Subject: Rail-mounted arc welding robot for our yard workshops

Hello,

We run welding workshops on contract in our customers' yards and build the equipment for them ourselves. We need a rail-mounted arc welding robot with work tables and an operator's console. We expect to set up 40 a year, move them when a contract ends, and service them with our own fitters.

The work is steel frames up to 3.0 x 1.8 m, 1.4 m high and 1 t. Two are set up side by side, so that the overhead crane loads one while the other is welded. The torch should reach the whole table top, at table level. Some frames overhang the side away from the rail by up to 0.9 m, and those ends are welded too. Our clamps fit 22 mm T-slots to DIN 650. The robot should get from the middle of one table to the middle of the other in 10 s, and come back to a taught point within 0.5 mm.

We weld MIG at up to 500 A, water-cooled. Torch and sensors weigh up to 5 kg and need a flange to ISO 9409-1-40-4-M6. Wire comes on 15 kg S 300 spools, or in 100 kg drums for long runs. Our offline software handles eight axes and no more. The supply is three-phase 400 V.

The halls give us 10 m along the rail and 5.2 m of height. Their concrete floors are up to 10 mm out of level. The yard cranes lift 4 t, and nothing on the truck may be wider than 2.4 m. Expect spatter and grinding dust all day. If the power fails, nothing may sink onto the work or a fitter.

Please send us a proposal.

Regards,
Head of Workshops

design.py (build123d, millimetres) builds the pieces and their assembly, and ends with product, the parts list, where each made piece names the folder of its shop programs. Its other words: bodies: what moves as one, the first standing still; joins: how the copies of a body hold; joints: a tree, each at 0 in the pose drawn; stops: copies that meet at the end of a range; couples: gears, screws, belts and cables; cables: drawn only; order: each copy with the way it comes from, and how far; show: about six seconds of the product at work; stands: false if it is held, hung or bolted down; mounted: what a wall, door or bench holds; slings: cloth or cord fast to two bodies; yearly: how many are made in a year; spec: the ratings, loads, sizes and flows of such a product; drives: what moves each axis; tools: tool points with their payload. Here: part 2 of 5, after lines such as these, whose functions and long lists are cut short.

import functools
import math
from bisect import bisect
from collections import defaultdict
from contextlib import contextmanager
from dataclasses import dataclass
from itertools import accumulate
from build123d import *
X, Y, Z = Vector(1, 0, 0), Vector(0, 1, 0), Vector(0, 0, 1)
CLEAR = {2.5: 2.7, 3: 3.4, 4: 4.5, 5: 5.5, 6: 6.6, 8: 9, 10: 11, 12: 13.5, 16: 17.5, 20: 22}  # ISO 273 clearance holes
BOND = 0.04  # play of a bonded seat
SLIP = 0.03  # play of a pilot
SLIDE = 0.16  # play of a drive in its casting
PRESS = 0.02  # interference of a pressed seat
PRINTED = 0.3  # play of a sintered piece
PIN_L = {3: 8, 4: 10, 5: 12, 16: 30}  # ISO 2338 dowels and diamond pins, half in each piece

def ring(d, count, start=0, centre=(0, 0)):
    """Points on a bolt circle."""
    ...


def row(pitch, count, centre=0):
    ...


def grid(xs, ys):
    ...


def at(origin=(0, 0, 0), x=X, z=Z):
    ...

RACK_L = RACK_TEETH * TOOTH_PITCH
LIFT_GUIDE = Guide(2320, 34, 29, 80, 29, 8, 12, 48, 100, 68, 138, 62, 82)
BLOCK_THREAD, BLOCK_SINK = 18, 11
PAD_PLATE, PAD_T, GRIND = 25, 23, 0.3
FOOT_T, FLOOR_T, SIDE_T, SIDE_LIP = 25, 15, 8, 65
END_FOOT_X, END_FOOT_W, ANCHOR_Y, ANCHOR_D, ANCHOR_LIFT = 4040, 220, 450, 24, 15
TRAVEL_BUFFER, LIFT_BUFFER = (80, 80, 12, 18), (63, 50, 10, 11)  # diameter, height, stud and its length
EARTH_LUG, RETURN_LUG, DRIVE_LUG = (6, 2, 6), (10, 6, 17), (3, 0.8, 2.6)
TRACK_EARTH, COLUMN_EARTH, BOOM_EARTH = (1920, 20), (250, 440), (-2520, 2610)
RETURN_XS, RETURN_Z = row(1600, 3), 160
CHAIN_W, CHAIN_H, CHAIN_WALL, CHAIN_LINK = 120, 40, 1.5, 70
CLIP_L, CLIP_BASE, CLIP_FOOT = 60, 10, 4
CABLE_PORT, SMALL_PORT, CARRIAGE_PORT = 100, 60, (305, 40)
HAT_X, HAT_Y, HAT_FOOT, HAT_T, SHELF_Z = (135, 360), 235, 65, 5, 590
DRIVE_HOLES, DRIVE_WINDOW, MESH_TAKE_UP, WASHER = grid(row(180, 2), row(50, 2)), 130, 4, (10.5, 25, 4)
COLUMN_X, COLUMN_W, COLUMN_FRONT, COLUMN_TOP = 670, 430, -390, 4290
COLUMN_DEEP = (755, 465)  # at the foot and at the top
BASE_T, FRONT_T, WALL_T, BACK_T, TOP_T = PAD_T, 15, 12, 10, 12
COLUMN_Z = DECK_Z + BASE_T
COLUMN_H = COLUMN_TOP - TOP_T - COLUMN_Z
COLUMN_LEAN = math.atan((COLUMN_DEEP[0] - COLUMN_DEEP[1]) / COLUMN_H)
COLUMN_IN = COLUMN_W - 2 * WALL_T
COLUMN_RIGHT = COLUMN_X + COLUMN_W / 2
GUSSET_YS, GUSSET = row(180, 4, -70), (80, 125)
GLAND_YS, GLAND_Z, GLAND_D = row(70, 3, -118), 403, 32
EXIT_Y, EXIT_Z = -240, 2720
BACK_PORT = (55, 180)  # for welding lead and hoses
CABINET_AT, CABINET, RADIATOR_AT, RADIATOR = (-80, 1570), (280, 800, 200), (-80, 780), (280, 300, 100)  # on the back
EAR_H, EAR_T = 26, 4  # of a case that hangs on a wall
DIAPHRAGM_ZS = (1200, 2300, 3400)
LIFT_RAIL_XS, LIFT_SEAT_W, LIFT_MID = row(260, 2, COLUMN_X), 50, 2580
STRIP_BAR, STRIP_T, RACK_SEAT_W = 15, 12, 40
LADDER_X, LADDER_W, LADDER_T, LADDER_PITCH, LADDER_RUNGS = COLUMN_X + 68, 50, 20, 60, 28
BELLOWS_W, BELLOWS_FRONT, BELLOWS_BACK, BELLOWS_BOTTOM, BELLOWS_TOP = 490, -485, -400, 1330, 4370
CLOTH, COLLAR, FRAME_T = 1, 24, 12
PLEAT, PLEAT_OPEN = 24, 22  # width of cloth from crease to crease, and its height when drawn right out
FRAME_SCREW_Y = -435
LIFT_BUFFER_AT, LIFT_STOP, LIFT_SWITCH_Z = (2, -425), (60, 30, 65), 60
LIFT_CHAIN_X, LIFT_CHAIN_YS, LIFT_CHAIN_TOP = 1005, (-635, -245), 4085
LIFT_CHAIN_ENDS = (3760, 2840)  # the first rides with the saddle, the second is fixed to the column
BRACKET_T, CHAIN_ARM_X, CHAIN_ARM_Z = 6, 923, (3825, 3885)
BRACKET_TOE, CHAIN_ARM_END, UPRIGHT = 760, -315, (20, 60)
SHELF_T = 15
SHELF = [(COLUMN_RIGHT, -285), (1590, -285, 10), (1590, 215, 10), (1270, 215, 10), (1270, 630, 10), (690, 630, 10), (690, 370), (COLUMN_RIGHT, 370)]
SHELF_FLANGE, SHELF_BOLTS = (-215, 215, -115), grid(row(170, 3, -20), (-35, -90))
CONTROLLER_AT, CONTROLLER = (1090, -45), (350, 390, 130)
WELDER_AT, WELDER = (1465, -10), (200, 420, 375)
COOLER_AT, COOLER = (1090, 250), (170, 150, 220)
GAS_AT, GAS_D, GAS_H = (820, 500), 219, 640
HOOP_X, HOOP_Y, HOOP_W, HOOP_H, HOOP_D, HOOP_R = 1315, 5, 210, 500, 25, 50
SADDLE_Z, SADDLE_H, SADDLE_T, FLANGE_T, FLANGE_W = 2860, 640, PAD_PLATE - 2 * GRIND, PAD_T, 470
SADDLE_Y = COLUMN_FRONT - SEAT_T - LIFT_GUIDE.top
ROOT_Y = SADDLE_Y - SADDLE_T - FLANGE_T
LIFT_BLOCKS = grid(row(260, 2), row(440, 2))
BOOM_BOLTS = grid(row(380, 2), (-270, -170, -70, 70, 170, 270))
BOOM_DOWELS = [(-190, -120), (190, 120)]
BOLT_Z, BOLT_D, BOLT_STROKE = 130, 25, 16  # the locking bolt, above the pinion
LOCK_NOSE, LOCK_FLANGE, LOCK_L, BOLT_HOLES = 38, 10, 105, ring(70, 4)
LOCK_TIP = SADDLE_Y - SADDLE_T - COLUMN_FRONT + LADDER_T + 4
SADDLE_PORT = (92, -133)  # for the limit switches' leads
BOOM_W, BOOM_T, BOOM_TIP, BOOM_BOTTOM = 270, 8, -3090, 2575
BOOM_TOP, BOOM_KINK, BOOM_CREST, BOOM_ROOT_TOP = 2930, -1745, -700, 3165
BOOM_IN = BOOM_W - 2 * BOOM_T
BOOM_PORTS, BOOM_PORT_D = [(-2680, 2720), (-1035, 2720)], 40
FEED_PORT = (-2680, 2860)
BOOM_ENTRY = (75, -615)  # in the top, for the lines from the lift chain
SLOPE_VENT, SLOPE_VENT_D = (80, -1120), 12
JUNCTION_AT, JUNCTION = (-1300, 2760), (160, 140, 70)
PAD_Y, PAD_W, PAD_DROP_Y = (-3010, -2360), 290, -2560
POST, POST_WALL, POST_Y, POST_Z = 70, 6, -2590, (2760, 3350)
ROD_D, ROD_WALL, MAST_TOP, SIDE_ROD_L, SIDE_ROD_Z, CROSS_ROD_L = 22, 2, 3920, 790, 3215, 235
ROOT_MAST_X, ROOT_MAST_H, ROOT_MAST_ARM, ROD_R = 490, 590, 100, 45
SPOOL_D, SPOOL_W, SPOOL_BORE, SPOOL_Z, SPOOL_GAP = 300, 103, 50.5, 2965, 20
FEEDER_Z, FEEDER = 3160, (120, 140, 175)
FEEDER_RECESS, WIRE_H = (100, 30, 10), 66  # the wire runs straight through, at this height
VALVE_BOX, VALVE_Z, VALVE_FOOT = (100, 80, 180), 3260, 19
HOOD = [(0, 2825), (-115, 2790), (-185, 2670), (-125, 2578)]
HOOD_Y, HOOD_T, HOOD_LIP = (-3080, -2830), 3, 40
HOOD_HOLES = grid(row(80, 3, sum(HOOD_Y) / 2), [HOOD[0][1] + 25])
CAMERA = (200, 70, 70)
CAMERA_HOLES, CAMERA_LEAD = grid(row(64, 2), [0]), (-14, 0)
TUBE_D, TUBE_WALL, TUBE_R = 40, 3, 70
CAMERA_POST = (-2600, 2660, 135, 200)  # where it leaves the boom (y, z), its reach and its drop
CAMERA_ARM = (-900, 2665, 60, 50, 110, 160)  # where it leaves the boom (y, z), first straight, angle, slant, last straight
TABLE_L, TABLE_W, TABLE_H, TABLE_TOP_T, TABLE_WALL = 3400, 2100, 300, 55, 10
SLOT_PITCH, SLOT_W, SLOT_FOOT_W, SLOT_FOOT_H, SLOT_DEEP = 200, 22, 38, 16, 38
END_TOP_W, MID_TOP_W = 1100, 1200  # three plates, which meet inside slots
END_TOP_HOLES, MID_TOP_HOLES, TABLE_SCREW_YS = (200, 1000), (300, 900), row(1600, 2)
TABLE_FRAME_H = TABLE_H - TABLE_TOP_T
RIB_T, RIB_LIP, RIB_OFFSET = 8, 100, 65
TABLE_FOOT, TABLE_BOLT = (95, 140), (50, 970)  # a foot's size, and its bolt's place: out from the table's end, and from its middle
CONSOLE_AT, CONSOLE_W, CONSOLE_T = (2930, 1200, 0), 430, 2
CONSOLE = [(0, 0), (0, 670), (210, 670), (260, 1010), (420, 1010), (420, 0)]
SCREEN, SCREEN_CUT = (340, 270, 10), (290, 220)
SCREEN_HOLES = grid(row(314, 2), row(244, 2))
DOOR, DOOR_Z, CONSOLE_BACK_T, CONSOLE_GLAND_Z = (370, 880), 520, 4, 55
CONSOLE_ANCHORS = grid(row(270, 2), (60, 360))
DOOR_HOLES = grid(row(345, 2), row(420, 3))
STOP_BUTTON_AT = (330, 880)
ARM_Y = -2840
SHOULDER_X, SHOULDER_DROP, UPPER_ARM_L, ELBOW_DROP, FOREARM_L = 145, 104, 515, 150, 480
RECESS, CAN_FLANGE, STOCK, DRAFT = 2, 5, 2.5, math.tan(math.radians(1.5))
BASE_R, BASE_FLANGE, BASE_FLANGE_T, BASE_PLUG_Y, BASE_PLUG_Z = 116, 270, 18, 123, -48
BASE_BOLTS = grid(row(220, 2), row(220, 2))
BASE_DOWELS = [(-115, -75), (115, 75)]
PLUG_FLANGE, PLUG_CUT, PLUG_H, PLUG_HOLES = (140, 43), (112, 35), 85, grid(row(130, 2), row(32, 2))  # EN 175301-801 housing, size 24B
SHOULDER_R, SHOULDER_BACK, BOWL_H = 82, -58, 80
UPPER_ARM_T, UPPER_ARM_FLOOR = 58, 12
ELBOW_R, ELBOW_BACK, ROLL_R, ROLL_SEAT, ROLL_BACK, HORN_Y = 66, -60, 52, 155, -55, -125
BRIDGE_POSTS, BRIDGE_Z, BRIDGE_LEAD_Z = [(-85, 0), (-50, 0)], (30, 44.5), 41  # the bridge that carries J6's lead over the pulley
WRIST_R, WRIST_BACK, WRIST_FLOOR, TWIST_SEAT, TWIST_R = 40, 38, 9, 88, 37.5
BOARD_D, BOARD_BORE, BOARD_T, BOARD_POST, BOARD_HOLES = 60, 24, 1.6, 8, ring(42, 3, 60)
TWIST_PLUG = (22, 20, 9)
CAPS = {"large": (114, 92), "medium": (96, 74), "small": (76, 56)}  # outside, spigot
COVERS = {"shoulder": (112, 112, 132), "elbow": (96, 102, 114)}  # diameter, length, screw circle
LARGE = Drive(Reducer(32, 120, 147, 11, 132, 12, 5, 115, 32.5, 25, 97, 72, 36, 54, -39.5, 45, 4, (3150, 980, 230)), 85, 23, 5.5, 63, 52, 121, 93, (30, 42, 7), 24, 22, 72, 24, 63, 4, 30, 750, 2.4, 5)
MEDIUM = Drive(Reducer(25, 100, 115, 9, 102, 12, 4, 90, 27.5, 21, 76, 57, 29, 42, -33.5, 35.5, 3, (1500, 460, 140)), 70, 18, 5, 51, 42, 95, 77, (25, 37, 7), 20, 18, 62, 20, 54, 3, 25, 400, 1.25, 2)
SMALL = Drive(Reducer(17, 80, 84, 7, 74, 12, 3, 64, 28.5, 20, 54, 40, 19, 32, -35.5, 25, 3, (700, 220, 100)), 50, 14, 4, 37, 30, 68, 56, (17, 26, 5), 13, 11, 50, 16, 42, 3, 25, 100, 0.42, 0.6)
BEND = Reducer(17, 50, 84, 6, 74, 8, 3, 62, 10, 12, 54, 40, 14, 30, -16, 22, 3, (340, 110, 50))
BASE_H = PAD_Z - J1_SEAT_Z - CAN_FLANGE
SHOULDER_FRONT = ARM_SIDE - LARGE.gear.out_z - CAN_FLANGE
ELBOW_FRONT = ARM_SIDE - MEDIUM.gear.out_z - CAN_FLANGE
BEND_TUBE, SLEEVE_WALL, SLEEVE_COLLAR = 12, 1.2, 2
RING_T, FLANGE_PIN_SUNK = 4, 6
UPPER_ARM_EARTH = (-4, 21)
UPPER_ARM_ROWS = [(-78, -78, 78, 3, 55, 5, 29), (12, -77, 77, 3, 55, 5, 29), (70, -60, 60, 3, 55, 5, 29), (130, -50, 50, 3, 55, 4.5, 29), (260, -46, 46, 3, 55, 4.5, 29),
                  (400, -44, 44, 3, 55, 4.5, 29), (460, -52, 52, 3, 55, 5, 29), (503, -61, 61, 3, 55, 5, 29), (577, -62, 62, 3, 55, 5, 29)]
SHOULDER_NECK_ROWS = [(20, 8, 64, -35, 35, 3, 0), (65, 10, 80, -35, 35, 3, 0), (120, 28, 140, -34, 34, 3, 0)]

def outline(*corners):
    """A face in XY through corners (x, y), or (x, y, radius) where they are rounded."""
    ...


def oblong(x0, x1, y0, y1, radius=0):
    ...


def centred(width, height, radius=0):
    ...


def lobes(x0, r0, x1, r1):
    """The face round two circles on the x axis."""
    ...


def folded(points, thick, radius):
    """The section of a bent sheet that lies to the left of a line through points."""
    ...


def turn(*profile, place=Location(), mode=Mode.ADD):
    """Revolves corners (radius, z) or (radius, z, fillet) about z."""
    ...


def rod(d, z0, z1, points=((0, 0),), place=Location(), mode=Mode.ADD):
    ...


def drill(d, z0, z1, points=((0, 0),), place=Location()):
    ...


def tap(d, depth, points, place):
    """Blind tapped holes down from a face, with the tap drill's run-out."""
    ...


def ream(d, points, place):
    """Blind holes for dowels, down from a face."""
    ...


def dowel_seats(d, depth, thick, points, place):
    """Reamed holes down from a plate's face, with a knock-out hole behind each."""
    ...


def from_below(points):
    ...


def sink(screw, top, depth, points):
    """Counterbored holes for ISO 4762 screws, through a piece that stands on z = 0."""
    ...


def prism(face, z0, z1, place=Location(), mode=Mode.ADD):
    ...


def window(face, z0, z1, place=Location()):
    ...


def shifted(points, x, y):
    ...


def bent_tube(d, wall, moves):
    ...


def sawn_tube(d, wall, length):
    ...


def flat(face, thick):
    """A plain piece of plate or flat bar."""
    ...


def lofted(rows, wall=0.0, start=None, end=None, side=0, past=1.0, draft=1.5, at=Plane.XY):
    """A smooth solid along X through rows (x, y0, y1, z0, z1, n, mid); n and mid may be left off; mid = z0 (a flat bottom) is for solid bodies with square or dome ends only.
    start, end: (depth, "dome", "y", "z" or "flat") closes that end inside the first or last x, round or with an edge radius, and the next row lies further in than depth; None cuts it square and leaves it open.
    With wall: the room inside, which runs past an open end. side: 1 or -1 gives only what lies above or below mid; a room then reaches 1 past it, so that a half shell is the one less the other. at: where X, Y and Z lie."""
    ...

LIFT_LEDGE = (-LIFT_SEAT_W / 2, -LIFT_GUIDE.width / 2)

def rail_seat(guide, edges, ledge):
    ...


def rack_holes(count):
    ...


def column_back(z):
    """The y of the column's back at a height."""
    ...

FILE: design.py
def make_column_front():
    return flat(oblong(-COLUMN_W / 2, COLUMN_W / 2, 0, BELLOWS_TOP - COLUMN_Z), FRONT_T)


def make_column_side():
    front, top = COLUMN_FRONT + FRONT_T, COLUMN_Z + COLUMN_H
    with BuildPart() as side:
        prism(outline((front, COLUMN_Z), (column_back(COLUMN_Z), COLUMN_Z), (column_back(top), top), (front, top)), 0, WALL_T)
        drill(GLAND_D, 0, WALL_T, grid(GLAND_YS, [GLAND_Z]))
        drill(CABLE_PORT, 0, WALL_T, [(EXIT_Y, EXIT_Z)])
        drill(6, 0, WALL_T, [COLUMN_EARTH])
        drill(12, 0, WALL_T, shifted(SHELF_BOLTS, 0, SHELF_Z - SHELF_T))
    return side.part


def make_column_back():
    with BuildPart() as back:
        prism(oblong(-COLUMN_IN / 2, COLUMN_IN / 2, 1, COLUMN_H / math.cos(COLUMN_LEAN) - 1), 0, BACK_T)
        drill(CABLE_PORT, 0, BACK_T, [BACK_PORT])
        window(oblong(-100, 100, 290, 490, 40), 0, BACK_T)  # hand hole for the cables
        drill(CABLE_PORT, 0, BACK_T, [CABINET_AT, RADIATOR_AT])
        drill(8, 0, BACK_T, case_ears(CABINET, CABINET_AT) + case_ears(RADIATOR, RADIATOR_AT))
    return back.part


def make_diaphragm(level):
    deep = round(column_back(DIAPHRAGM_ZS[level]) - BACK_T - 2 - COLUMN_FRONT - FRONT_T)
    with BuildPart() as plate:
        prism(oblong(-COLUMN_IN / 2, COLUMN_IN / 2, 0, deep), 0, BOOM_T)
        window(oblong(-130, 130, 80, deep - 80, 50), 0, BOOM_T)
    return plate.part


def make_column_top():
    with BuildPart() as top:
        prism(oblong(-COLUMN_W / 2, COLUMN_W / 2, FRONT_T, COLUMN_DEEP[1]), 0, TOP_T)
        window(oblong(-100, 100, 150, 330, 30), 0, TOP_T)
    return top.part


def make_gusset():
    return flat(outline((0, 0), (GUSSET[0], 0), (GUSSET[0], 10), (10, GUSSET[1]), (0, GUSSET[1])), WALL_T)


def make_lift_seat():
    return rail_seat(LIFT_GUIDE, (-LIFT_SEAT_W / 2, LIFT_SEAT_W / 2), LIFT_LEDGE)


def make_rack_seat():
    with BuildPart() as seat:
        prism(centred(2 * RACK_L, RACK_SEAT_W), 0, STRIP_T)
        drill(8, 0, STRIP_T, grid(rack_holes(2), [0]))
    return seat.part


def make_ladder():  # the locking bolt drops into its windows, to secure the standing boom for service
    with BuildPart() as ladder:
        prism(centred((LADDER_RUNGS + 1) * LADDER_PITCH, LADDER_W), 0, LADDER_T)
        with BuildSketch():
            with GridLocations(LADDER_PITCH, 1, LADDER_RUNGS, 1):
                SlotOverall(44, BOLT_D + 3)
        extrude(amount=LADDER_T, mode=Mode.SUBTRACT)
    return ladder.part


def make_lift_stop():  # on the column, and behind each buffer of the saddle
    return flat(centred(*LIFT_STOP[:2]), LIFT_STOP[2])


FRAME_X, FRAME_FRONT = BELLOWS_W / 2 - CLOTH, BELLOWS_FRONT + CLOTH
FRAME_SIDES = [at((side * FRAME_X, FRAME_SCREW_Y, FRAME_T / 2), Y, X * side) for side in (-1, 1)]


def make_bellows_cap():
    with BuildPart() as cap:
        prism(oblong(-FRAME_X, FRAME_X, FRAME_FRONT, BELLOWS_BACK), 0, FRAME_T)
        prism(oblong(-COLUMN_W / 2, COLUMN_W / 2, BELLOWS_BACK, COLUMN_FRONT), 0, FRAME_T)  # the chain's upright passes beside this
        for side in FRAME_SIDES:
            tap(5, 12, [(0, 0)], side)
    return cap.part


def make_bellows(high, stretch):
    """A pleated cover of three walls, with a plain collar at each end, and cloth enough to be drawn out by stretch."""
    folds = 2 * math.ceil((high + stretch - 2 * COLLAR) / (2 * PLEAT_OPEN))
    rise = (high - 2 * COLLAR) / folds
    levels = [(0, 0), *((COLLAR + rise * k, math.sqrt(PLEAT**2 - rise**2) * (k % 2)) for k in range(folds + 1)), (high, 0)]
    with BuildPart() as bellows:
        for z, inset in levels:
            x, y = BELLOWS_W / 2 - inset, BELLOWS_FRONT + inset
            with BuildSketch(Plane.XY.offset(z)):
                Polygon((-x, BELLOWS_BACK), (-x, y), (x, y), (x, BELLOWS_BACK), (x - CLOTH, BELLOWS_BACK), (x - CLOTH, y + CLOTH), (CLOTH - x, y + CLOTH), (CLOTH - x, BELLOWS_BACK), align=None)
        loft(ruled=True)
        for side in FRAME_SIDES:
            drill(CLEAR[5], 0, CLOTH, [(0, 0)], side)
            drill(CLEAR[5], 0, CLOTH, [(0, 0)], Location((0, 0, high - FRAME_T)) * side)
    return bellows.part


BRACKET_Y = LIFT_CHAIN_YS[0] - CLIP_BASE
BRACKET_RIGHT = LIFT_CHAIN_X + CHAIN_W / 2 + 20
TOE_Y = LIFT_CHAIN_YS[1] - CHAIN_H - CLIP_BASE
CLIP_ZS = [z + CLIP_L / 2 for z in LIFT_CHAIN_ENDS]


def make_chain_bracket():
    front = BRACKET_Y - BRACKET_T
    with BuildPart() as bracket:
        prism(folded([(BRACKET_TOE, front), (BRACKET_RIGHT, front), (BRACKET_RIGHT, front + 85)], BRACKET_T, 8), LIFT_CHAIN_ENDS[0] - 5, 4140)
        window(outline((BRACKET_TOE, 3845), (905, 3905), (905, 4140), (BRACKET_TOE, 4140)), -BRACKET_T, 0, at((0, front, 0), X, -Y))
        drill(6, -BRACKET_T, 0, grid(row(70, 2, LIFT_CHAIN_X), CLIP_ZS[:1]), at((0, front, 0), X, -Y))
        drill(20, -BRACKET_T, 0, [(front + 55, 3990)], at((BRACKET_RIGHT, 0, 0), Y, X))
    return bracket.part


def make_chain_arm():
    return flat(oblong(BRACKET_Y, CHAIN_ARM_END, *CHAIN_ARM_Z), BRACKET_T)


def make_chain_upright():
    return flat(oblong(-UPRIGHT[0], 0, 0, UPRIGHT[1]), CHAIN_ARM_Z[1] - SADDLE_Z)


def make_chain_toe():
    low, top = 2630, LIFT_CHAIN_ENDS[1] + CLIP_L
    with BuildPart() as toe:
        prism(outline((COLUMN_RIGHT, low), (BRACKET_RIGHT, low, 60), (BRACKET_RIGHT, top), (COLUMN_RIGHT, top)), 0, BRACKET_T)
        drill(6, 0, BRACKET_T, grid(row(70, 2, LIFT_CHAIN_X), CLIP_ZS[1:]))
    return toe.part


def case_feet(size, centre=(0, 0)):
    return shifted(grid(row(size[0] - 50, 2), row(size[1] - 50, 2)), *centre)


def make_shelf():
    with BuildPart() as shelf:
        prism(outline(*SHELF), 0, SHELF_T)
        drill(CLEAR[8], 0, SHELF_T, [*case_feet(CONTROLLER, CONTROLLER_AT), *case_feet(WELDER, WELDER_AT), *case_feet(COOLER, COOLER_AT)])
        drill(CABLE_PORT, 0, SHELF_T, [CONTROLLER_AT, WELDER_AT, COOLER_AT])
    return shelf.part


def make_shelf_flange():
    with BuildPart() as flange:
        prism(oblong(*SHELF_FLANGE, 0), 0, WALL_T)
        drill(CLEAR[12], 0, WALL_T, SHELF_BOLTS)
    return flange.part


def make_shelf_rib():
    return flat(outline((0, 0), (0, -110), (30, -110), (640, -15), (640, 0)), WALL_T)


HOOP = (HOOP_H - HOOP_R, (90, HOOP_R), HOOP_W - 2 * HOOP_R, (90, HOOP_R), HOOP_H - HOOP_R)


def make_hoop():
    return bent_tube(HOOP_D, 2, HOOP)


def make_gas_socket():
    return sawn_tube(GAS_D + 10, 4, 150)


def make_gas_cylinder():
    r = GAS_D / 2
    with BuildPart() as cylinder:
        turn((0, 0), (r, 0, 10), (r, GAS_H, r - 30), (20, GAS_H), (20, GAS_H + 25), (0, GAS_H + 25))
    return cylinder.part


def make_case(size, vents=0):
    """A bought unit in a sheet case, with four tapped feet and louvres in its back."""
    with BuildPart() as case:
        prism(centred(size[0], size[1], 6), 0, size[2])
        drill(8, 0, 14, case_feet(size))
        if vents:
            with Locations(*((0, size[1] / 2, z) for z in row(14, vents, size[2] * 0.6))):
                Box(size[0] - 60, 6, 6, mode=Mode.SUBTRACT)
    return case.part


def case_ears(size, centre=(0, 0)):
    return shifted(grid(row(size[0] - 80, 2), row(size[1] + EAR_H, 2)), *centre)


def make_wall_case(size, vents=0):
    """A bought unit that hangs by two ears; its leads enter at the back."""
    with BuildPart() as case:
        prism(centred(size[0], size[1], 6), 0, size[2])
        prism(centred(size[0] - 50, size[1] + 2 * EAR_H, 6), 0, EAR_T)
        drill(CLEAR[8], 0, EAR_T, case_ears(size))
        if vents:
            with Locations(*((0, y, size[2]) for y in row(16, vents))):
                Box(size[0] - 60, 6, 6, mode=Mode.SUBTRACT)
    return case.part


# ---------------------------------------------------------------- saddle; x across, y up, z toward the boom


def make_saddle():
    with BuildPart() as saddle:
        prism(centred(BELLOWS_W, SADDLE_H), 0, SADDLE_T)
        drill(DRIVE_WINDOW, 0, SADDLE_T)
        drill(GLAND_D, 0, SADDLE_T, [SADDLE_PORT])
        sink(10, SADDLE_T, BLOCK_SINK, [(x + b, y + a) for x, y in LIFT_BLOCKS for a, b in LIFT_GUIDE.block_holes])
        drill(16, 0, SADDLE_T, BOOM_BOLTS)
        dowel_seats(16, PIN_L[16] / 2, SADDLE_T, BOOM_DOWELS, Location((0, 0, SADDLE_T)))
        drill(CLEAR[10] + MESH_TAKE_UP, 0, SADDLE_T, [(y, x) for x, y in DRIVE_HOLES])
        drill(LOCK_NOSE + 1, 0, SADDLE_T, [(LADDER_X - COLUMN_X, BOLT_Z)])
        drill(8, 0, SADDLE_T, shifted(BOLT_HOLES, LADDER_X - COLUMN_X, BOLT_Z))
    return saddle.part


def make_saddle_cheek():
    return flat(oblong(SADDLE_Y, COLUMN_FRONT - 5, -SADDLE_H / 2, SADDLE_H / 2), WALL_T)


def make_saddle_frame():  # carries a bellows and a buffer
    back, band, arm = COLUMN_FRONT - 5, -446, FRAME_X - 24
    left, right = row(LIFT_STOP[0], 2, LIFT_BUFFER_AT[0])
    with BuildPart() as frame:
        prism(outline((-FRAME_X, FRAME_FRONT), (FRAME_X, FRAME_FRONT), (FRAME_X, back), (arm, back), (arm, band, 6), (right, band, 6), (right, back), (left, back), (left, band, 6), (-arm, band, 6), (-arm, back), (-FRAME_X, back)), 0, FRAME_T)
        drill(LIFT_BUFFER[2], 0, FRAME_T, [LIFT_BUFFER_AT])
        for side in FRAME_SIDES:
            tap(5, 12, [(0, 0)], side)
    return frame.part


def make_lock_body():  # a spring drives the bolt out, a solenoid holds it back
    with BuildPart() as lock:
        rod(86, 0, LOCK_FLANGE)
        rod(54, LOCK_FLANGE, LOCK_L)
        rod(LOCK_NOSE, LOCK_TIP, 0)
        drill(BOLT_D + 0.1, LOCK_TIP, 30)
        drill(36.2, 30, 60 + BOLT_STROKE)
        drill(CLEAR[8], 0, LOCK_FLANGE, BOLT_HOLES)
    return lock.part


def make_lock_bolt():
    with BuildPart() as bolt:
        rod(BOLT_D, LOCK_TIP, 30 + BOLT_STROKE)
        rod(36, 30 + BOLT_STROKE, 60 + BOLT_STROKE)
    return bolt.part


# ---------------------------------------------------------------- boom


def make_boom_flange():
    with BuildPart() as flange:
        prism(centred(FLANGE_W, SADDLE_H), 0, FLANGE_T)
        window(oblong(-110, BOOM_IN / 2 - 5, -155, 260, 13), 0, FLANGE_T)
        drill(CLEAR[16], 0, FLANGE_T, BOOM_BOLTS)
        dowel_seats(16, PIN_L[16] / 2 + 1, FLANGE_T, from_below(BOOM_DOWELS), at(z=-Z))
    return flange.part


BOOM_BACK = [(ROOT_Y, BOOM_ROOT_TOP), (BOOM_CREST, BOOM_ROOT_TOP), (BOOM_KINK, BOOM_TOP), (BOOM_TIP + BOOM_T, BOOM_TOP)]
HOOD_CAMERA = (sum(HOOD_Y) / 2, 2680)


def boom_side():
    with BuildPart() as side:
        prism(outline((BOOM_TIP + BOOM_T, BOOM_BOTTOM), (ROOT_Y, BOOM_BOTTOM), *BOOM_BACK), 0, BOOM_T)
        drill(BOOM_PORT_D, 0, BOOM_T, BOOM_PORTS)
    return side.part


def make_boom_right():
    with BuildPart() as side:
        add(boom_side())
        drill(20, 0, BOOM_T, [CAMERA_ARM[:2]])
    return side.part


def make_boom_left():
    with BuildPart() as side:
        add(boom_side())
        drill(6, 0, BOOM_T, shifted(CAMERA_HOLES, *HOOD_CAMERA) + HOOD_HOLES + [BOOM_EARTH])
        drill(BOOM_PORT_D, 0, BOOM_T, [FEED_PORT])
        window(oblong(-2815, -2645, 2640, 2790, 40), 0, BOOM_T)  # hand hole for the cables
        drill(SMALL_PORT, 0, BOOM_T, [JUNCTION_AT])
        drill(8, 0, BOOM_T, case_ears(JUNCTION, JUNCTION_AT))
        drill(20, 0, BOOM_T, [CAMERA_POST[:2], HOOD_CAMERA])
    return side.part


def make_boom_bottom():
    with BuildPart() as bottom:
        prism(oblong(-BOOM_IN / 2, BOOM_IN / 2, BOOM_TIP + BOOM_T, ROOT_Y), 0, BOOM_T)
        drill(BOOM_PORT_D, 0, BOOM_T, [(0, PAD_DROP_Y)])
        window(oblong(-95, 95, -1000, -680, 40), 0, BOOM_T)  # the lift motor is changed through here, and its heat leaves
    return bottom.part


def make_boom_top():
    crest, kink = (Vector(SLOPE_VENT[0], *p) for p in BOOM_BACK[1:3])
    vent = at(kink + (crest - kink) * (SLOPE_VENT[1] - kink.Y) / (crest.Y - kink.Y), X, X.cross(crest - kink))
    with BuildPart() as top:
        prism(folded(BOOM_BACK, BOOM_T, 12), -BOOM_IN / 2, BOOM_IN / 2, at(x=Y, z=X))
        window(oblong(-105, 105, BOOM_KINK - 62, BOOM_KINK - 46, 5), BOOM_TOP - BOOM_T, BOOM_TOP)
        drill(SLOPE_VENT_D, -BOOM_T - 1, 1, place=vent)
        drill(SMALL_PORT, BOOM_ROOT_TOP - BOOM_T, BOOM_ROOT_TOP, [BOOM_ENTRY])
    return top.part


def make_boom_web():
    high = BOOM_TOP - BOOM_BOTTOM - 2 * BOOM_T
    with BuildPart() as web:
        prism(oblong(-BOOM_IN / 2, BOOM_IN / 2, 0, high), 0, BOOM_T)
        window(oblong(-80, 80, 50, high - 50, 40), 0, BOOM_T)
    return web.part


def make_boom_nose():
    return flat(oblong(-BOOM_W / 2, BOOM_W / 2, 0, BOOM_TOP - BOOM_BOTTOM), BOOM_T)


def make_root_gusset():
    return flat(outline((0, 0), (95, 0), (95, 10), (10, 185), (0, 185)), WALL_T)


def make_arm_pad():
    with BuildPart() as pad:
        prism(oblong(-PAD_W / 2, PAD_W / 2, PAD_Y[0] - ARM_Y, PAD_Y[1] - ARM_Y, 10), 0, PAD_T)
        drill(12, 0, PAD_T, BASE_BOLTS)
        dowel_seats(16, PIN_L[16] / 2, PAD_T, from_below(BASE_DOWELS), at(z=-Z))
        drill(BOOM_PORT_D, 0, PAD_T, [(0, PAD_DROP_Y - ARM_Y)])
    return pad.part


def make_eye(foot, high):
    """A lug that tapers to a round eye."""
    radius = 42
    with BuildPart() as eye:
        with BuildSketch():
            add(Rot(0, 0, 90) * lobes(0, foot / 2, high - radius, radius))
            Rectangle(2 * foot, foot, align=(Align.CENTER, Align.MAX), mode=Mode.SUBTRACT)
            with Locations((0, high - radius)):
                Circle(18, mode=Mode.SUBTRACT)
        extrude(amount=20)
    return eye.part


def make_lifting_eye():
    return make_eye(150, 120)


def make_hose_eye():  # the torch hose is hung here while the arm is off
    return make_eye(160, 290)


VALVE_HOLES = grid([0], row(120, 2))


def make_post():
    """Stands along z; the valve box and the spool are on its -x wall."""
    with BuildPart() as post:
        prism(centred(POST, POST, 2 * POST_WALL), *POST_Z)
        window(centred(POST - 2 * POST_WALL, POST - 2 * POST_WALL, POST_WALL), *POST_Z)
        drill(6, -POST_WALL, 0, VALVE_HOLES, at((-POST / 2, 0, VALVE_Z), -Y, -X))
    return post.part


def make_post_cap():
    return flat(centred(POST, POST, 2 * POST_WALL), BOOM_T)


def make_mast():
    return sawn_tube(ROD_D, ROD_WALL, MAST_TOP - POST_Z[1] - BOOM_T)


def make_cross_rod():
    return sawn_tube(ROD_D, ROD_WALL, CROSS_ROD_L)


def make_side_rod():
    return sawn_tube(ROD_D + 8, ROD_WALL, SIDE_ROD_L)


ROOT_MAST = (ROOT_MAST_H - ROD_R, (90, ROD_R), ROOT_MAST_ARM - ROD_R)


def make_root_mast():
    return bent_tube(ROD_D, ROD_WALL, ROOT_MAST)


def make_tube_plug(d):
    with BuildPart() as plug:
        turn((0, -12), (d / 2 - ROD_WALL - 1, -12), (d / 2 - ROD_WALL + PRESS, -10), (d / 2 - ROD_WALL + PRESS, 0), (d / 2, 0), (d / 2, 3, 2), (0, 3))
    return plug.part


def make_balancer(bore):
    """A spring balancer that hangs from a clip round a rod along x."""
    with BuildPart() as balancer:
        rod(bore + 8, -8, 8, place=at(x=Y, z=X))
        turn((0, -145), (5, -145), (5, -125), (21, -125, 14), (21, -38, 14), (5, -38), (5, 0), (0, 0))
        drill(bore, -8, 8, place=at(x=Y, z=X))
    return balancer.part


AXLE_L = SPOOL_GAP + SPOOL_W + 1


def make_spool_axle():  # the spool drags on it by its own weight, and so doesn't run on
    r = SPOOL_BORE / 2 - 0.25
    with BuildPart() as axle:
        turn((0, 0), (22, 0), (22, 8), (32, 8), (32, SPOOL_GAP), (r, SPOOL_GAP), (r, AXLE_L - 1), (r - 1, AXLE_L), (0, AXLE_L))
        tap(10, 20, [(0, 0)], Location((0, 0, AXLE_L)))
    return axle.part


def make_spool_washer():
    with BuildPart() as washer:
        rod(70, 0, BOOM_T)
        drill(CLEAR[10], 0, BOOM_T)
    return washer.part


def make_spool():  # EN ISO 544 S 300, full of wire
    r, bore = SPOOL_D / 2, SPOOL_BORE / 2
    with BuildPart() as spool:
        turn((bore, 0), (r, 0), (r, 5), (r - 6, 5), (r - 6, SPOOL_W - 5), (r, SPOOL_W - 5), (r, SPOOL_W), (bore, SPOOL_W))
    return spool.part


def make_feeder_shelf():
    with BuildPart() as shelf:
        prism(oblong(-FEEDER[0] / 2 - 5, FEEDER[0] / 2 + 5, -FEEDER[1] / 2 - 20, FEEDER[1] / 2, 4), 0, WALL_T)
        drill(CLEAR[8], 0, WALL_T, case_feet(FEEDER))
        drill(BOOM_PORT_D + 10, 0, WALL_T)
    return shelf.part


def make_feeder_bracket():
    with BuildPart() as bracket:
        prism(outline((0, 0), (0, -60), (30, -60), (FEEDER[0], -15), (FEEDER[0], 0)), 0, BOOM_T)
        drill(16, 0, BOOM_T, [(32, -22)])
    return bracket.part


def make_wire_feeder():
    with BuildPart() as feeder:
        add(make_case(FEEDER))
        window(centred(*FEEDER_RECESS[:2], 6), -FEEDER_RECESS[2], 0, at((0, -FEEDER[1] / 2, WIRE_H), X, -Y))  # round the torch hose's socket
    return feeder.part


def make_valve_box():
    with BuildPart() as box:
        prism(centred(VALVE_BOX[1], VALVE_BOX[2], 6), 0, VALVE_BOX[0])
        sink(6, VALVE_BOX[0], VALVE_BOX[0] - VALVE_FOOT, VALVE_HOLES)
    return box.part


def make_hood():
    with BuildPart() as hood:
        prism(folded([(-HOOD_T, HOOD[0][1] + HOOD_LIP), (-HOOD_T, HOOD[0][1]), *HOOD[1:]], HOOD_T, 4), -HOOD_Y[1] + HOOD_T, -HOOD_Y[0] - HOOD_T, at(x=X, z=-Y))
        drill(CLEAR[6], -HOOD_T, 0, HOOD_HOLES, at(x=Y, z=X))
    return hood.part


def make_hood_end():
    return flat(outline(*HOOD, (0, HOOD[-1][1])), HOOD_T)


def make_camera():
    """Lies along x on its foot; the lenses look toward -y."""
    with BuildPart() as camera:
        prism(centred(CAMERA[0], CAMERA[1], 12), 0, CAMERA[2])
        drill(34, -4, 0, grid(row(68, 3), [CAMERA[2] / 2]), at((0, -CAMERA[1] / 2, 0), X, -Y))
        sink(6, CAMERA[2], CAMERA[2] - 13, CAMERA_HOLES)
    return camera.part


POST_BENDS = (CAMERA_POST[2] - TUBE_R, (90, TUBE_R), CAMERA_POST[3] - TUBE_R)
ARM_BENDS = (CAMERA_ARM[2], (CAMERA_ARM[3], TUBE_R), CAMERA_ARM[4], (-CAMERA_ARM[3], TUBE_R), CAMERA_ARM[5])


def make_camera_post():
    return bent_tube(TUBE_D, TUBE_WALL, POST_BENDS)


def make_camera_arm():
    return bent_tube(TUBE_D, TUBE_WALL, ARM_BENDS)


def make_camera_plate():
    with BuildPart() as plate:
        prism(centred(90, 80, 8), 0, BOOM_T)
        drill(6, 0, BOOM_T, CAMERA_HOLES)
        drill(14, 0, BOOM_T, [CAMERA_LEAD])
    return plate.part


# ---------------------------------------------------------------- tables and console


def top_slots(width):
    return range(SLOT_PITCH // 2 if width == END_TOP_W else 0, width + 1, SLOT_PITCH)


DRAIN, DRAIN_CUP = 8.5, 20  # in the slots' floors; they also hold the plate on the mill


def top_drains(width):
    return grid((top_slots(width)[1], top_slots(width)[-2]), row(900, 3))


def dimple(spot):
    turn((0, -5), (35, -5), (25, 5), (0, 5), place=Location(spot), mode=Mode.SUBTRACT)


def table_top(width, holes):
    floor = TABLE_TOP_T - SLOT_DEEP
    with BuildPart() as top:
        prism(oblong(0, width, -TABLE_W / 2, TABLE_W / 2), 0, TABLE_TOP_T)
        with Locations(*((x, 0, floor) for x in top_slots(width))):
            Box(SLOT_W, TABLE_W, SLOT_DEEP, align=(Align.CENTER, Align.CENTER, Align.MIN), mode=Mode.SUBTRACT)
            Box(SLOT_FOOT_W, TABLE_W, SLOT_FOOT_H, align=(Align.CENTER, Align.CENTER, Align.MIN), mode=Mode.SUBTRACT)
        tap(16, 30, grid(holes, TABLE_SCREW_YS), at(z=-Z))
        for spot in top_drains(width):
            dimple(spot)
            turn((0, -10), (DRAIN_CUP / 2, -4), (DRAIN_CUP / 2, 0), (0, 0), place=Location((*spot, floor)), mode=Mode.SUBTRACT)
        drill(DRAIN, 0, floor, top_drains(width))
    return top.part


def make_end_top():
    return table_top(END_TOP_W, END_TOP_HOLES)


def make_middle_top():
    return table_top(MID_TOP_W, MID_TOP_HOLES)


def make_table_side():
    return flat(oblong(-TABLE_L / 2, TABLE_L / 2, 0, TABLE_FRAME_H), TABLE_WALL)


def make_table_back():
    with BuildPart() as back:
        add(make_table_side())
        drill(RETURN_LUG[0], 0, TABLE_WALL, grid(RETURN_XS, [RETURN_Z]))
    return back.part


def make_table_end():
    return flat(oblong(TABLE_WALL - TABLE_W / 2, TABLE_W / 2 - TABLE_WALL, 0, TABLE_FRAME_H), TABLE_WALL)


def make_table_foot():  # stands out from under the top, so that its bolt is set from above
    long, half = TABLE_FOOT[0], TABLE_FOOT[1] / 2
    with BuildPart() as foot:
        prism(outline((0, -half), (long, -half, 10), (long, half, 10), (0, half)), 0, FOOT_T)
        drill(ANCHOR_D, 0, FOOT_T, [(TABLE_BOLT[0], 0)])
    return foot.part


def make_table_rib():  # its lip is left bare, for the welding current
    half = TABLE_W / 2 - TABLE_WALL
    with BuildPart() as rib:
        prism(folded([(RIB_OFFSET, 0), (RIB_OFFSET, TABLE_FRAME_H), (RIB_OFFSET - RIB_LIP, TABLE_FRAME_H)], RIB_T, 12), -half, half, at(x=X, z=-Y))
        drill(CLEAR[16], TABLE_FRAME_H - RIB_T, TABLE_FRAME_H, grid([0], TABLE_SCREW_YS))
    return rib.part

SLOPE = Vector(0, *CONSOLE[3]) - Vector(0, *CONSOLE[2])
SCREEN_FACE = at(Vector(0, *CONSOLE[2]) + SLOPE / 2, X, X.cross(SLOPE))


def make_console_shell():
    half = CONSOLE_W / 2 - CONSOLE_T
    with BuildPart() as shell:
        prism(folded([(CONSOLE[4][0] - CONSOLE_BACK_T, CONSOLE[4][1]), *CONSOLE[3::-1]], CONSOLE_T, 2), -half, half, at(x=Y, z=X))
        window(centred(*SCREEN_CUT, 3), -CONSOLE_T, 0, SCREEN_FACE)
        drill(CLEAR[4], -CONSOLE_T, 0, SCREEN_HOLES, SCREEN_FACE)
    return shell.part


def make_console_right():
    return flat(outline(CONSOLE[0], (*CONSOLE[1], 4), (*CONSOLE[2], 2), (*CONSOLE[3], 4), *CONSOLE[4:]), CONSOLE_T)


def make_console_left():
    with BuildPart() as side:
        add(make_console_right())
        drill(22.3, 0, CONSOLE_T, [STOP_BUTTON_AT])  # IEC 60947-5-1 hole for a 22 mm button
    return side.part


def make_console_back():
    half = CONSOLE_W / 2 - CONSOLE_T
    with BuildPart() as back:
        prism(oblong(-half, half, 0, CONSOLE[4][1]), 0, CONSOLE_BACK_T)
        window(Location((0, DOOR_Z)) * centred(DOOR[0] - 45, DOOR[1] - 20, 10), 0, CONSOLE_BACK_T)
        drill(4, 0, CONSOLE_BACK_T, shifted(DOOR_HOLES, 0, DOOR_Z))
        drill(GLAND_D, 0, CONSOLE_BACK_T, [(0, CONSOLE_GLAND_Z)])
    return back.part


def make_console_floor():
    half = CONSOLE_W / 2 - CONSOLE_T
    with BuildPart() as floor:
        prism(oblong(-half, half, CONSOLE_T, CONSOLE[4][0] - CONSOLE_BACK_T), 0, FOOT_T)
        drill(ANCHOR_D, 0, FOOT_T, CONSOLE_ANCHORS)
    return floor.part


def make_console_door():
    with BuildPart() as door:
        prism(centred(*DOOR, 6), 0, CONSOLE_T)
        drill(CLEAR[4], 0, CONSOLE_T, DOOR_HOLES)
        with BuildSketch():
            with Locations(*grid([0], row(16, 8, -300))):
                SlotOverall(160, 6)
        extrude(amount=CONSOLE_T, mode=Mode.SUBTRACT)
    return door.part


GLASS = (SCREEN[0] - 70, SCREEN[1] - 80)


def make_panel_computer():
    with BuildPart() as panel:
        prism(centred(SCREEN[0], SCREEN[1], 6), 0, SCREEN[2])
        prism(centred(SCREEN_CUT[0] - 2, SCREEN_CUT[1] - 2, 3), -55, 0)
        window(centred(GLASS[0] + 3, GLASS[1] + 3), SCREEN[2] - 3, SCREEN[2])  # the glass is bedded here in silicone
        drill(4, 0, 8, SCREEN_HOLES)
    return panel.part


def make_touch_glass():
    return flat(centred(*GLASS), 2)


def make_stop_button():
    with BuildPart() as button:
        turn((0, -20), (11, -20), (11, 0), (15, 0), (15, 10), (10, 10), (10, 18), (20, 18), (20, 30, 8), (0, 30))
    return button.part


def make_stop_contacts():
    with BuildPart() as block:
        prism(centred(30, 42, 3), 0, 48)
        drill(22, 0, 20)
    return block.part


# ---------------------------------------------------------------- the arm's drives


def reducer_shaft(gear):
    return gear.bore + 6


def make_reducer_housing(gear):
    with BuildPart() as housing:
        turn((0, -gear.depth), (gear.body / 2 - 0.8, -gear.depth), (gear.body / 2, 0.8 - gear.depth), (gear.body / 2, 0), (gear.flange / 2, 0), (gear.flange / 2, gear.flange_t),
             (gear.body / 2, gear.flange_t), (gear.body / 2, gear.out_z - 3.5), (0, gear.out_z - 3.5))
        drill(gear.out_d + 0.1, 2, gear.out_z)  # the output turns here on its crossed rollers, behind a lip seal
        drill(reducer_shaft(gear) + 0.1, -gear.depth, 2)
        drill(CLEAR[gear.screw], 0, gear.flange_t, gear.holes)
        drill(gear.screw, 0, gear.flange_t, gear.pin)
    return housing.part


def make_reducer_output(gear):
    r = gear.out_d / 2
    with BuildPart() as output:
        turn((0, 2.1), (r, 2.1), (r, gear.out_z - 0.5), (r - 0.5, gear.out_z), (0, gear.out_z))
        drill(reducer_shaft(gear) + 0.1, 2, gear.out_z)
        drill(gear.screw, gear.out_z, gear.out_z - gear.out_thread, gear.out_holes)
        ream(gear.screw, gear.out_pin, Location((0, 0, gear.out_z)))
    return output.part


def make_wave_generator(gear):
    with BuildPart() as shaft:
        rod(reducer_shaft(gear), gear.in_z, gear.out_z - 0.5)
        rod(gear.in_d, gear.in_z, -gear.depth - 0.1)
        drill(gear.bore, gear.in_z, gear.out_z)
        drill(gear.in_screw, gear.in_z, gear.in_z + gear.in_thread, gear.in_holes)
    return shaft.part


def make_motor_housing(drive):
    gear, race, wide = drive.gear, drive.bearing[1] - PRESS / 2, drive.bearing[2]
    bell, seat, stator = (drive.bell - SLIDE) / 2, (gear.body + SLIP) / 2, (drive.stator + BOND) / 2
    floor, rim, lip = -gear.depth - 1, drive.stack_z - drive.stack, drive.wall_z - wide
    with BuildPart() as housing:
        turn((seat + 0.5, 0), (gear.flange / 2, 0), (gear.flange / 2, -CAN_FLANGE), (bell, -CAN_FLANGE), (bell, floor - 3), (bell - 0.5, floor - 3.5), (drive.can / 2 - 0.6, floor - 3.5),
             (drive.can / 2 - 0.6, drive.back_z + 0.5), (drive.can / 2 - 1.1, drive.back_z), (race / 2 - 1.5, drive.back_z), (race / 2 - 1.5, lip), (race / 2, lip), (race / 2, drive.wall_z - 0.5),
             (race / 2 + 0.5, drive.wall_z), (stator - 1.2, drive.wall_z), (stator - 1.2, rim), (stator, rim), (stator, floor - 0.5), (stator + 0.5, floor), (seat, floor), (seat, -0.5))
        drill(CLEAR[gear.screw], 0, -CAN_FLANGE, gear.holes + gear.pin)  # the dowel between casting and reducer passes with play, like the screws
        drill(drive.brake_screw, drive.back_z, drive.wall_z, drive.brake_holes)
        drill(5, stator - 3, drive.can / 2, place=at((0, 0, drive.lead_z), Y, -X))  # the motor's leads
        window(oblong(-bell, bell, -bell, -drive.earth_r), drive.back_z, drive.wall_z - 1)  # a bare flat for the earth lug
        tap(DRIVE_LUG[0], 6, [(0, 0)], drive.earth_face)
    return housing.part


def make_rotor_shaft(drive):
    gear, journal = drive.gear, (drive.bearing[0] + PRESS / 2) / 2
    spigot, hub, bore = (gear.bore - SLIP) / 2, (drive.hub - BOND) / 2, drive.hollow / 2
    with BuildPart() as shaft:
        turn((bore, gear.in_z + 4), (spigot - 0.4, gear.in_z + 4), (spigot, gear.in_z + 3.6), (spigot, gear.in_z), (hub, gear.in_z), (hub, drive.hub_z + 0.4), (hub - 0.4, drive.hub_z), (journal + 1, drive.hub_z),
             (journal + 1, drive.wall_z), (journal, drive.wall_z), (journal, drive.end_z + 1.5), (journal - 0.5, drive.end_z + 1), (bore, drive.end_z + 1))
        drill(gear.in_screw + 0.2, gear.in_z, drive.hub_z, gear.in_holes)
        window(oblong(drive.flat_x, hub, -hub, hub), drive.end_z, drive.back_z - 1)  # drives the discs of brake and encoder
    return shaft.part


def make_stator(drive):
    low, r, inner = drive.stack_z - drive.stack, drive.stator / 2, drive.gap / 2
    with BuildPart() as stator:
        turn((inner, low), (inner + 1.3, low), (inner + 1.3, low - drive.winding, 1), (r - 2.2, low - drive.winding, 1), (r - 2.2, low), (r, low), (r, drive.stack_z), (r - 2.2, drive.stack_z),
             (r - 2.2, drive.stack_z + drive.winding, 1), (inner + 1.3, drive.stack_z + drive.winding, 1), (inner + 1.3, drive.stack_z), (inner, drive.stack_z))
        with Locations((0, 0, low + drive.stack / 2)):
            with PolarLocations(inner, 18):
                Box(2, 1.2, drive.stack, mode=Mode.SUBTRACT)  # slot mouths
    return stator.part


def make_rotor(drive):
    with BuildPart() as rotor:
        rod(drive.gap - 1.2, drive.stack_z + 1, drive.stack_z - drive.stack - 1)
        drill(drive.hub, 0, drive.wall_z)
        with Locations((0, 0, drive.stack_z - drive.stack / 2)):
            with PolarLocations(drive.gap / 2 - 0.6, 20):
                Box(2.4, 0.5, drive.stack + 2, mode=Mode.SUBTRACT)  # between the magnets
    return rotor.part


def make_bearing_ring(drive, outer):
    bore, outside, wide = drive.bearing
    race = bore + 0.32 * (outside - bore)
    with BuildPart() as bearing:
        rod(outside if outer else race, 0, wide)
        drill(race + 0.06 if outer else bore, 0, wide)
    return bearing.part


def unit_body(drive, z0, z1, disc):
    """The fixed part of a brake or an encoder, round a disc that lies 3 behind z0."""
    with BuildPart() as body:
        rod(drive.brake, z0, z1)
        drill(drive.bearing[0] + 1, z0, z1)
        drill(disc + 1, z0 - 2.8, z0 - 7.2)
        drill(CLEAR[drive.brake_screw], z0, z1, drive.brake_holes)
    return body.part


def unit_disc(drive, z0, disc):
    """Its bore has the shaft's flat."""
    with BuildPart() as wheel:
        rod(disc, z0 - 3, z0 - 7)
        drill(drive.bearing[0] + BOND, z0, z0 - 8)
        prism(oblong(drive.flat_x + BOND / 2, drive.flat_x + 1.5, -drive.flat_x / 2 - 1, drive.flat_x / 2 + 1), z0 - 7, z0 - 3)
    return wheel.part


def make_brake_body(drive):
    return unit_body(drive, drive.back_z, drive.encoder_z, drive.brake_circle - 8)


def make_brake_disc(drive):
    return unit_disc(drive, drive.back_z, drive.brake_circle - 8)


def make_encoder_body(drive):
    with BuildPart() as body:
        add(unit_body(drive, drive.encoder_z, drive.end_z, drive.bearing[0] + 12))
        if drive.tube:  # posts for the joint's board
            rod(5, drive.end_z, drive.end_z - BOARD_POST, BOARD_HOLES)
            drill(2.5, drive.end_z - 1, drive.end_z - BOARD_POST, BOARD_HOLES)
    return body.part


def make_encoder_disc(drive):
    return unit_disc(drive, drive.encoder_z, drive.bearing[0] + 12)


def tube_length(drive):
    return drive.gear.out_z - drive.end_z + 18


BEND_TUBE_L = BEND.out_z + WRIST_FLOOR + BRIDGE_Z[0]


def sleeve(d, length):
    """Keeps the harness off a turning shaft. Its collar lies on the link's floor, and both mouths are rounded."""
    r = (d - PRINTED) / 2
    bore = r - SLEEVE_WALL
    with BuildPart() as tube:
        turn((bore, -length, 0.7), (r - 0.3, -length), (r, 0.5 - length), (r, 0), (r + 3, 0), (r + 3, SLEEVE_COLLAR), (bore, SLEEVE_COLLAR, 2))
    return tube.part


def make_cable_tube(drive):
    return sleeve(drive.tube, tube_length(drive))


def make_bend_cable_tube():
    return sleeve(BEND_TUBE, BEND_TUBE_L)


def make_tube_bush(drive):
    """Catches the cable tube's free end half way to the shaft, if the harness pulls it aside; it sits on the encoder's posts, under the board."""
    post_r, bore = math.hypot(*BOARD_HOLES[0]), (drive.tube + drive.hollow) / 4
    with BuildPart() as bush:
        rod(drive.tube + 6, 0, 5)
        with PolarLocations(post_r / 2, 3, 60):
            Box(post_r, 5, 4, align=(Align.CENTER, Align.CENTER, Align.MIN))
        rod(8, 0, BOARD_POST, BOARD_HOLES)
        drill(5.2, 0, BOARD_POST, BOARD_HOLES)
        turn((0, 0), (bore + 1, 0), (bore, 1), (bore, 5), (0, 5), mode=Mode.SUBTRACT)
    return bush.part


def make_clamp_ring(gear):
    """Spreads the full preload of the output's 12.9 screws over the casting."""
    with BuildPart() as clamp:
        rod(gear.out_circle + 13, 0, RING_T)
        drill(gear.out_circle - 13, 0, RING_T)
        drill(CLEAR[gear.screw], 0, RING_T, gear.out_holes)
    return clamp.part


def make_twist_plug():
    return flat(oblong(-TWIST_PLUG[0], 0, -TWIST_PLUG[1] / 2, TWIST_PLUG[1] / 2, 1), TWIST_PLUG[2])


def make_joint_board():
    with BuildPart() as board:
        rod(BOARD_D, 0, BOARD_T)
        drill(BOARD_BORE, 0, BOARD_T)
        drill(CLEAR[2.5], 0, BOARD_T, BOARD_HOLES)
    return board.part


# ---------------------------------------------------------------- the arm's castings


@dataclass(frozen=True)
class Seat:
    """A machined face of a casting, with z pointing out of it. bores: (diameter, depth, diameter as cast); taps, holes and reamed pins: (size, depth, points)."""

    place: Location
    d: float
    cored: float = 0
    bores: tuple = ()
    taps: tuple = ()
    holes: tuple = ()
    drills: tuple = ()
    pins: tuple = ()
    reach: float = 0  # how far the drills must stand out
    length: float = 0  # an oblong face, so much longer than d along x


def machine(seats):
    for seat in seats:
        window(lobes(-seat.length / 2, seat.d / 2, seat.length / 2, seat.d / 2) if seat.length else Face(Wire.make_circle(seat.d / 2)), 0, 40, seat.place)
        for d, depth, _ in seat.bores:
            turn((0, 0), (d / 2 + 0.5, 0), (d / 2, -0.5), (d / 2, -depth), (0, -depth), place=seat.place, mode=Mode.SUBTRACT)
        for screw, depth, points in seat.taps:
            tap(screw, depth, points, seat.place)
        for screw, depth, points in seat.holes:
            drill(CLEAR[screw], 0, -depth, points, seat.place)
        for d, depth in seat.drills:
            drill(d, 0, -depth, place=seat.place)
        for d, depth, points in seat.pins:
            drill(d, 0, -depth, points, seat.place)


def drive_seat(place, drive, d, deep, reach=0):
    gear = drive.gear
    return Seat(place, d, drive.bell - 2 * STOCK, [(drive.bell, deep, drive.bell - 2 * STOCK)], [(gear.screw, 3 * gear.screw, gear.holes)], pins=[(gear.screw, FLANGE_PIN_SUNK + 1, gear.pin)], reach=reach)


def output_seat(place, gear, d, floor, tube):
    return Seat(place, d, 0, [(gear.out_d + SLIP, RECESS, 0)], holes=[(gear.screw, floor + 1, gear.out_holes)], drills=[(tube, floor + 1)], pins=[(gear.screw, RECESS + PIN_L[gear.screw] / 2, gear.out_pin)])


def cap_holes(size):
    return ring(sum(CAPS[size]) / 2, 4, 45)


def cap_seat(place, size, d, depth, floor=True):
    spigot = CAPS[size][1]
    return Seat(place, d, spigot - 2 * STOCK, [(spigot, depth, 0 if floor else spigot - 2 * STOCK)], [(4, 8, cap_holes(size))])


def cover_holes(name):
    return ring(COVERS[name][2], 4, 45)


def barrel(radius, low, high, place, edge=4):
    """A barrel along the mould's pull, parted at z = 0."""
    turn((0, low), (radius + low * DRAFT, low, edge), (radius, 0), (radius - high * DRAFT, high, edge), (0, high), place=place)


def chamber(radius, low, high, prints, place):
    """A round room with a core print (diameter, z of its end) below, above or both."""
    below, above = prints
    start = [(0, below[1]), (below[0] / 2 + (below[1] - low) * DRAFT, below[1]), (below[0] / 2, low)] if below else [(0, low)]
    end = [(above[0] / 2, high), (above[0] / 2 - (above[1] - high) * DRAFT, above[1]), (0, above[1])] if above else [(0, high)]
    turn(*start, (radius, low, 2), (radius, high, 2), *end, place=place)


def casting(skin, room, seats):
    with BuildPart() as part:
        add(skin)
        add(room, mode=Mode.SUBTRACT)
        machine(seats)
    return part.part


PRINT = 25  # length of a core print

# Base: origin in the face that bolts to the boom
PLUG_FACE, PLUG_WALL = at((0, BASE_PLUG_Y, BASE_PLUG_Z), X, Y), 37
BASE_SEATS = [
    Seat(at(), 1.42 * BASE_FLANGE, 2 * BASE_R - 20, holes=[(12, BASE_FLANGE_T + 1, BASE_BOLTS)], pins=[(16, BASE_FLANGE_T + 1, BASE_DOWELS)]),
    drive_seat(at((0, 0, -BASE_H), X, -Z), LARGE, LARGE.gear.flange + 9, 21, 45),
    Seat(PLUG_FACE, 54, taps=[(4, 10, PLUG_HOLES)], length=150, reach=35),
]
BASE_DRAINS = ring(2 * BASE_R - 48, 2)


@functools.cache
def base_skin():
    low, skirt, inside = -BASE_H - 17, BASE_R - BASE_H * DRAFT, LARGE.gear.flange / 2 + 4
    with BuildPart() as skin:
        turn((0, 0), (BASE_R, 0), (skirt - 17 * DRAFT, low, 4), (inside + 2, low, 2), (inside + 1, -BASE_H - STOCK), (0, -BASE_H - STOCK))
        extrude(Location((0, 0, STOCK)) * centred(BASE_FLANGE, BASE_FLANGE, 30), BASE_FLANGE_T + STOCK, dir=-Z, taper=1.5)
        extrude(oblong(-76, 76, 70, BASE_PLUG_Y + 4, 3), -BASE_PLUG_Z + 24, dir=-Z, taper=1.5)  # boss of the plug housing
    return skin.part


@functools.cache
def base_room():
    with BuildPart() as room:
        low, r = 18 - BASE_H, BASE_R - 10
        turn((0, -BASE_H - PRINT), (LARGE.bell / 2 - STOCK - 1, -BASE_H - PRINT), (LARGE.bell / 2 - STOCK, low), (74, low, 6), (86, -BASE_H - 7, 3), (r - BASE_H * DRAFT, -BASE_H - 7, 3), (r, STOCK), (r - PRINT * DRAFT, STOCK + PRINT), (0, STOCK + PRINT))
    return room.part


def make_base():
    with BuildPart() as base:
        add(casting(base_skin(), base_room(), BASE_SEATS))
        window(centred(*PLUG_CUT, 6), -PLUG_WALL, 0, PLUG_FACE)  # J1's plugs are reached through it, too
        drill(CLEAR[6], -BASE_H - 17, 22 - BASE_H, BASE_DRAINS)
    return base.part


# Shoulder: origin on J1, in the face that carries it
J2_AXIS = at((SHOULDER_X, 0, -SHOULDER_DROP), X, Y)
SHOULDER_NECK, SHOULDER_FLOOR = Plane(at(x=X, z=Y)), 13
SHOULDER_SEATS = [
    drive_seat(J2_AXIS * Location((0, 0, SHOULDER_FRONT)), LARGE, 2 * SHOULDER_R + 2, 22),
    Seat(J2_AXIS * at((0, 0, SHOULDER_BACK), X, -Z), 2 * SHOULDER_R + 2, 112, taps=[(4, 7, cover_holes("shoulder"))]),
    output_seat(at(), LARGE.gear, 180, SHOULDER_FLOOR, LARGE.tube),
    cap_seat(at((0, 0, -BOWL_H), X, -Z), "large", CAPS["large"][0] + 6, BOWL_H - SHOULDER_FLOOR),
]


@functools.cache
def shoulder_skin():
    with BuildPart() as skin:
        turn((0, STOCK), (85, STOCK), (85, -14, 8), (63, -45, 40), (58, -BOWL_H - STOCK), (0, -BOWL_H - STOCK))
        barrel(SHOULDER_R, SHOULDER_BACK - STOCK, SHOULDER_FRONT + STOCK, J2_AXIS)
        add(lofted(SHOULDER_NECK_ROWS, at=SHOULDER_NECK))
    return skin.part


@functools.cache
def shoulder_room():
    with BuildPart() as room:
        chamber(50, 14 - BOWL_H, -SHOULDER_FLOOR - STOCK, ((CAPS["large"][1] - 2 * STOCK, -BOWL_H - PRINT), None), Location())
        turn((0, -50), (49, -50), (75, -SHOULDER_FLOOR - STOCK, 3), (0, -SHOULDER_FLOOR - STOCK))
        chamber(SHOULDER_R - 10, SHOULDER_BACK + 11, SHOULDER_FRONT - 20, ((112, SHOULDER_BACK - PRINT), (LARGE.bell - 2 * STOCK, SHOULDER_FRONT + PRINT)), J2_AXIS)
        add(lofted([(x, y0 + 9, y1 - 9, z0 + 8, SHOULDER_FRONT - 21, n, mid) for x, y0, y1, z0, _, n, mid in SHOULDER_NECK_ROWS], at=SHOULDER_NECK))  # cable way
    return room.part


def make_shoulder():
    return casting(shoulder_skin(), shoulder_room(), SHOULDER_SEATS)


# Upper arm: x from J2 to J3, z from the face that meets the reducers
UPPER_ARM_ENDS = dict(start=(78, "z"), end=(62, "z"))
UPPER_ARM_HUBS = [(0, LARGE, "large"), (UPPER_ARM_L, MEDIUM, "medium")]
UPPER_ARM_SEATS = [output_seat(at((x, 0, 0), -Y, -Z), drive.gear, CAPS[cap][0] + 8, UPPER_ARM_FLOOR, drive.tube) for x, drive, cap in UPPER_ARM_HUBS]
UPPER_ARM_SEATS += [cap_seat(at((x, 0, UPPER_ARM_T)), cap, CAPS[cap][0] + 8, UPPER_ARM_T - UPPER_ARM_FLOOR) for x, _, cap in UPPER_ARM_HUBS]


@functools.cache
def upper_arm_skin():
    with BuildPart() as skin:
        add(lofted(UPPER_ARM_ROWS, **UPPER_ARM_ENDS))
        for x, _, cap in UPPER_ARM_HUBS:
            barrel(CAPS[cap][0] / 2 + 2, -UPPER_ARM_T / 2 - STOCK, UPPER_ARM_T / 2 + STOCK, Location((x, 0, UPPER_ARM_T / 2)), 2)
    return skin.part


@functools.cache
def upper_arm_room():
    with BuildPart() as room:
        add(lofted([(x, y0 + 7, y1 - 7, UPPER_ARM_FLOOR + STOCK + 1, z1 - 12, 4, mid) for x, y0, y1, _, z1, _, mid in [(25, -40, 40, *UPPER_ARM_ROWS[3][3:]), *UPPER_ARM_ROWS[3:6], (495, -34, 34, *UPPER_ARM_ROWS[5][3:])]]))
        for (x, _, cap), r in zip(UPPER_ARM_HUBS, (69, 53)):
            chamber(r, UPPER_ARM_FLOOR + STOCK, UPPER_ARM_T - 11, (None, (CAPS[cap][1] - 2 * STOCK, UPPER_ARM_T + PRINT)), Location((x, 0, 0)))
    return room.part


def make_upper_arm():
    with BuildPart() as arm:
        add(casting(upper_arm_skin(), upper_arm_room(), UPPER_ARM_SEATS))
        tap(DRIVE_LUG[0], 6, [UPPER_ARM_EARTH], Location((0, 0, UPPER_ARM_FLOOR)))
    return arm.part


# Elbow: origin on J3
J3_AXIS, J4_AXIS = at(x=X, z=Y), at((0, 0, -ELBOW_DROP), Y, X)
HORN = at((0, HORN_Y, -ELBOW_DROP), X, -Y)
ELBOW_SEATS = [
    drive_seat(J3_AXIS * Location((0, 0, ELBOW_FRONT)), MEDIUM, 2 * ELBOW_R + 2, 20),
    Seat(J3_AXIS * at((0, 0, ELBOW_BACK), X, -Z), 2 * ELBOW_R + 2, 84, taps=[(4, 7, cover_holes("elbow"))]),
    Seat(HORN, 36, taps=[(8, 14, [(0, 0)])]),
    drive_seat(J4_AXIS * Location((0, 0, ROLL_SEAT - CAN_FLANGE)), SMALL, 2 * ROLL_R + 2, 18),
    cap_seat(J4_AXIS * at((0, 0, ROLL_BACK), X, -Z), "medium", 2 * ROLL_R + 2, 15, floor=False),
]
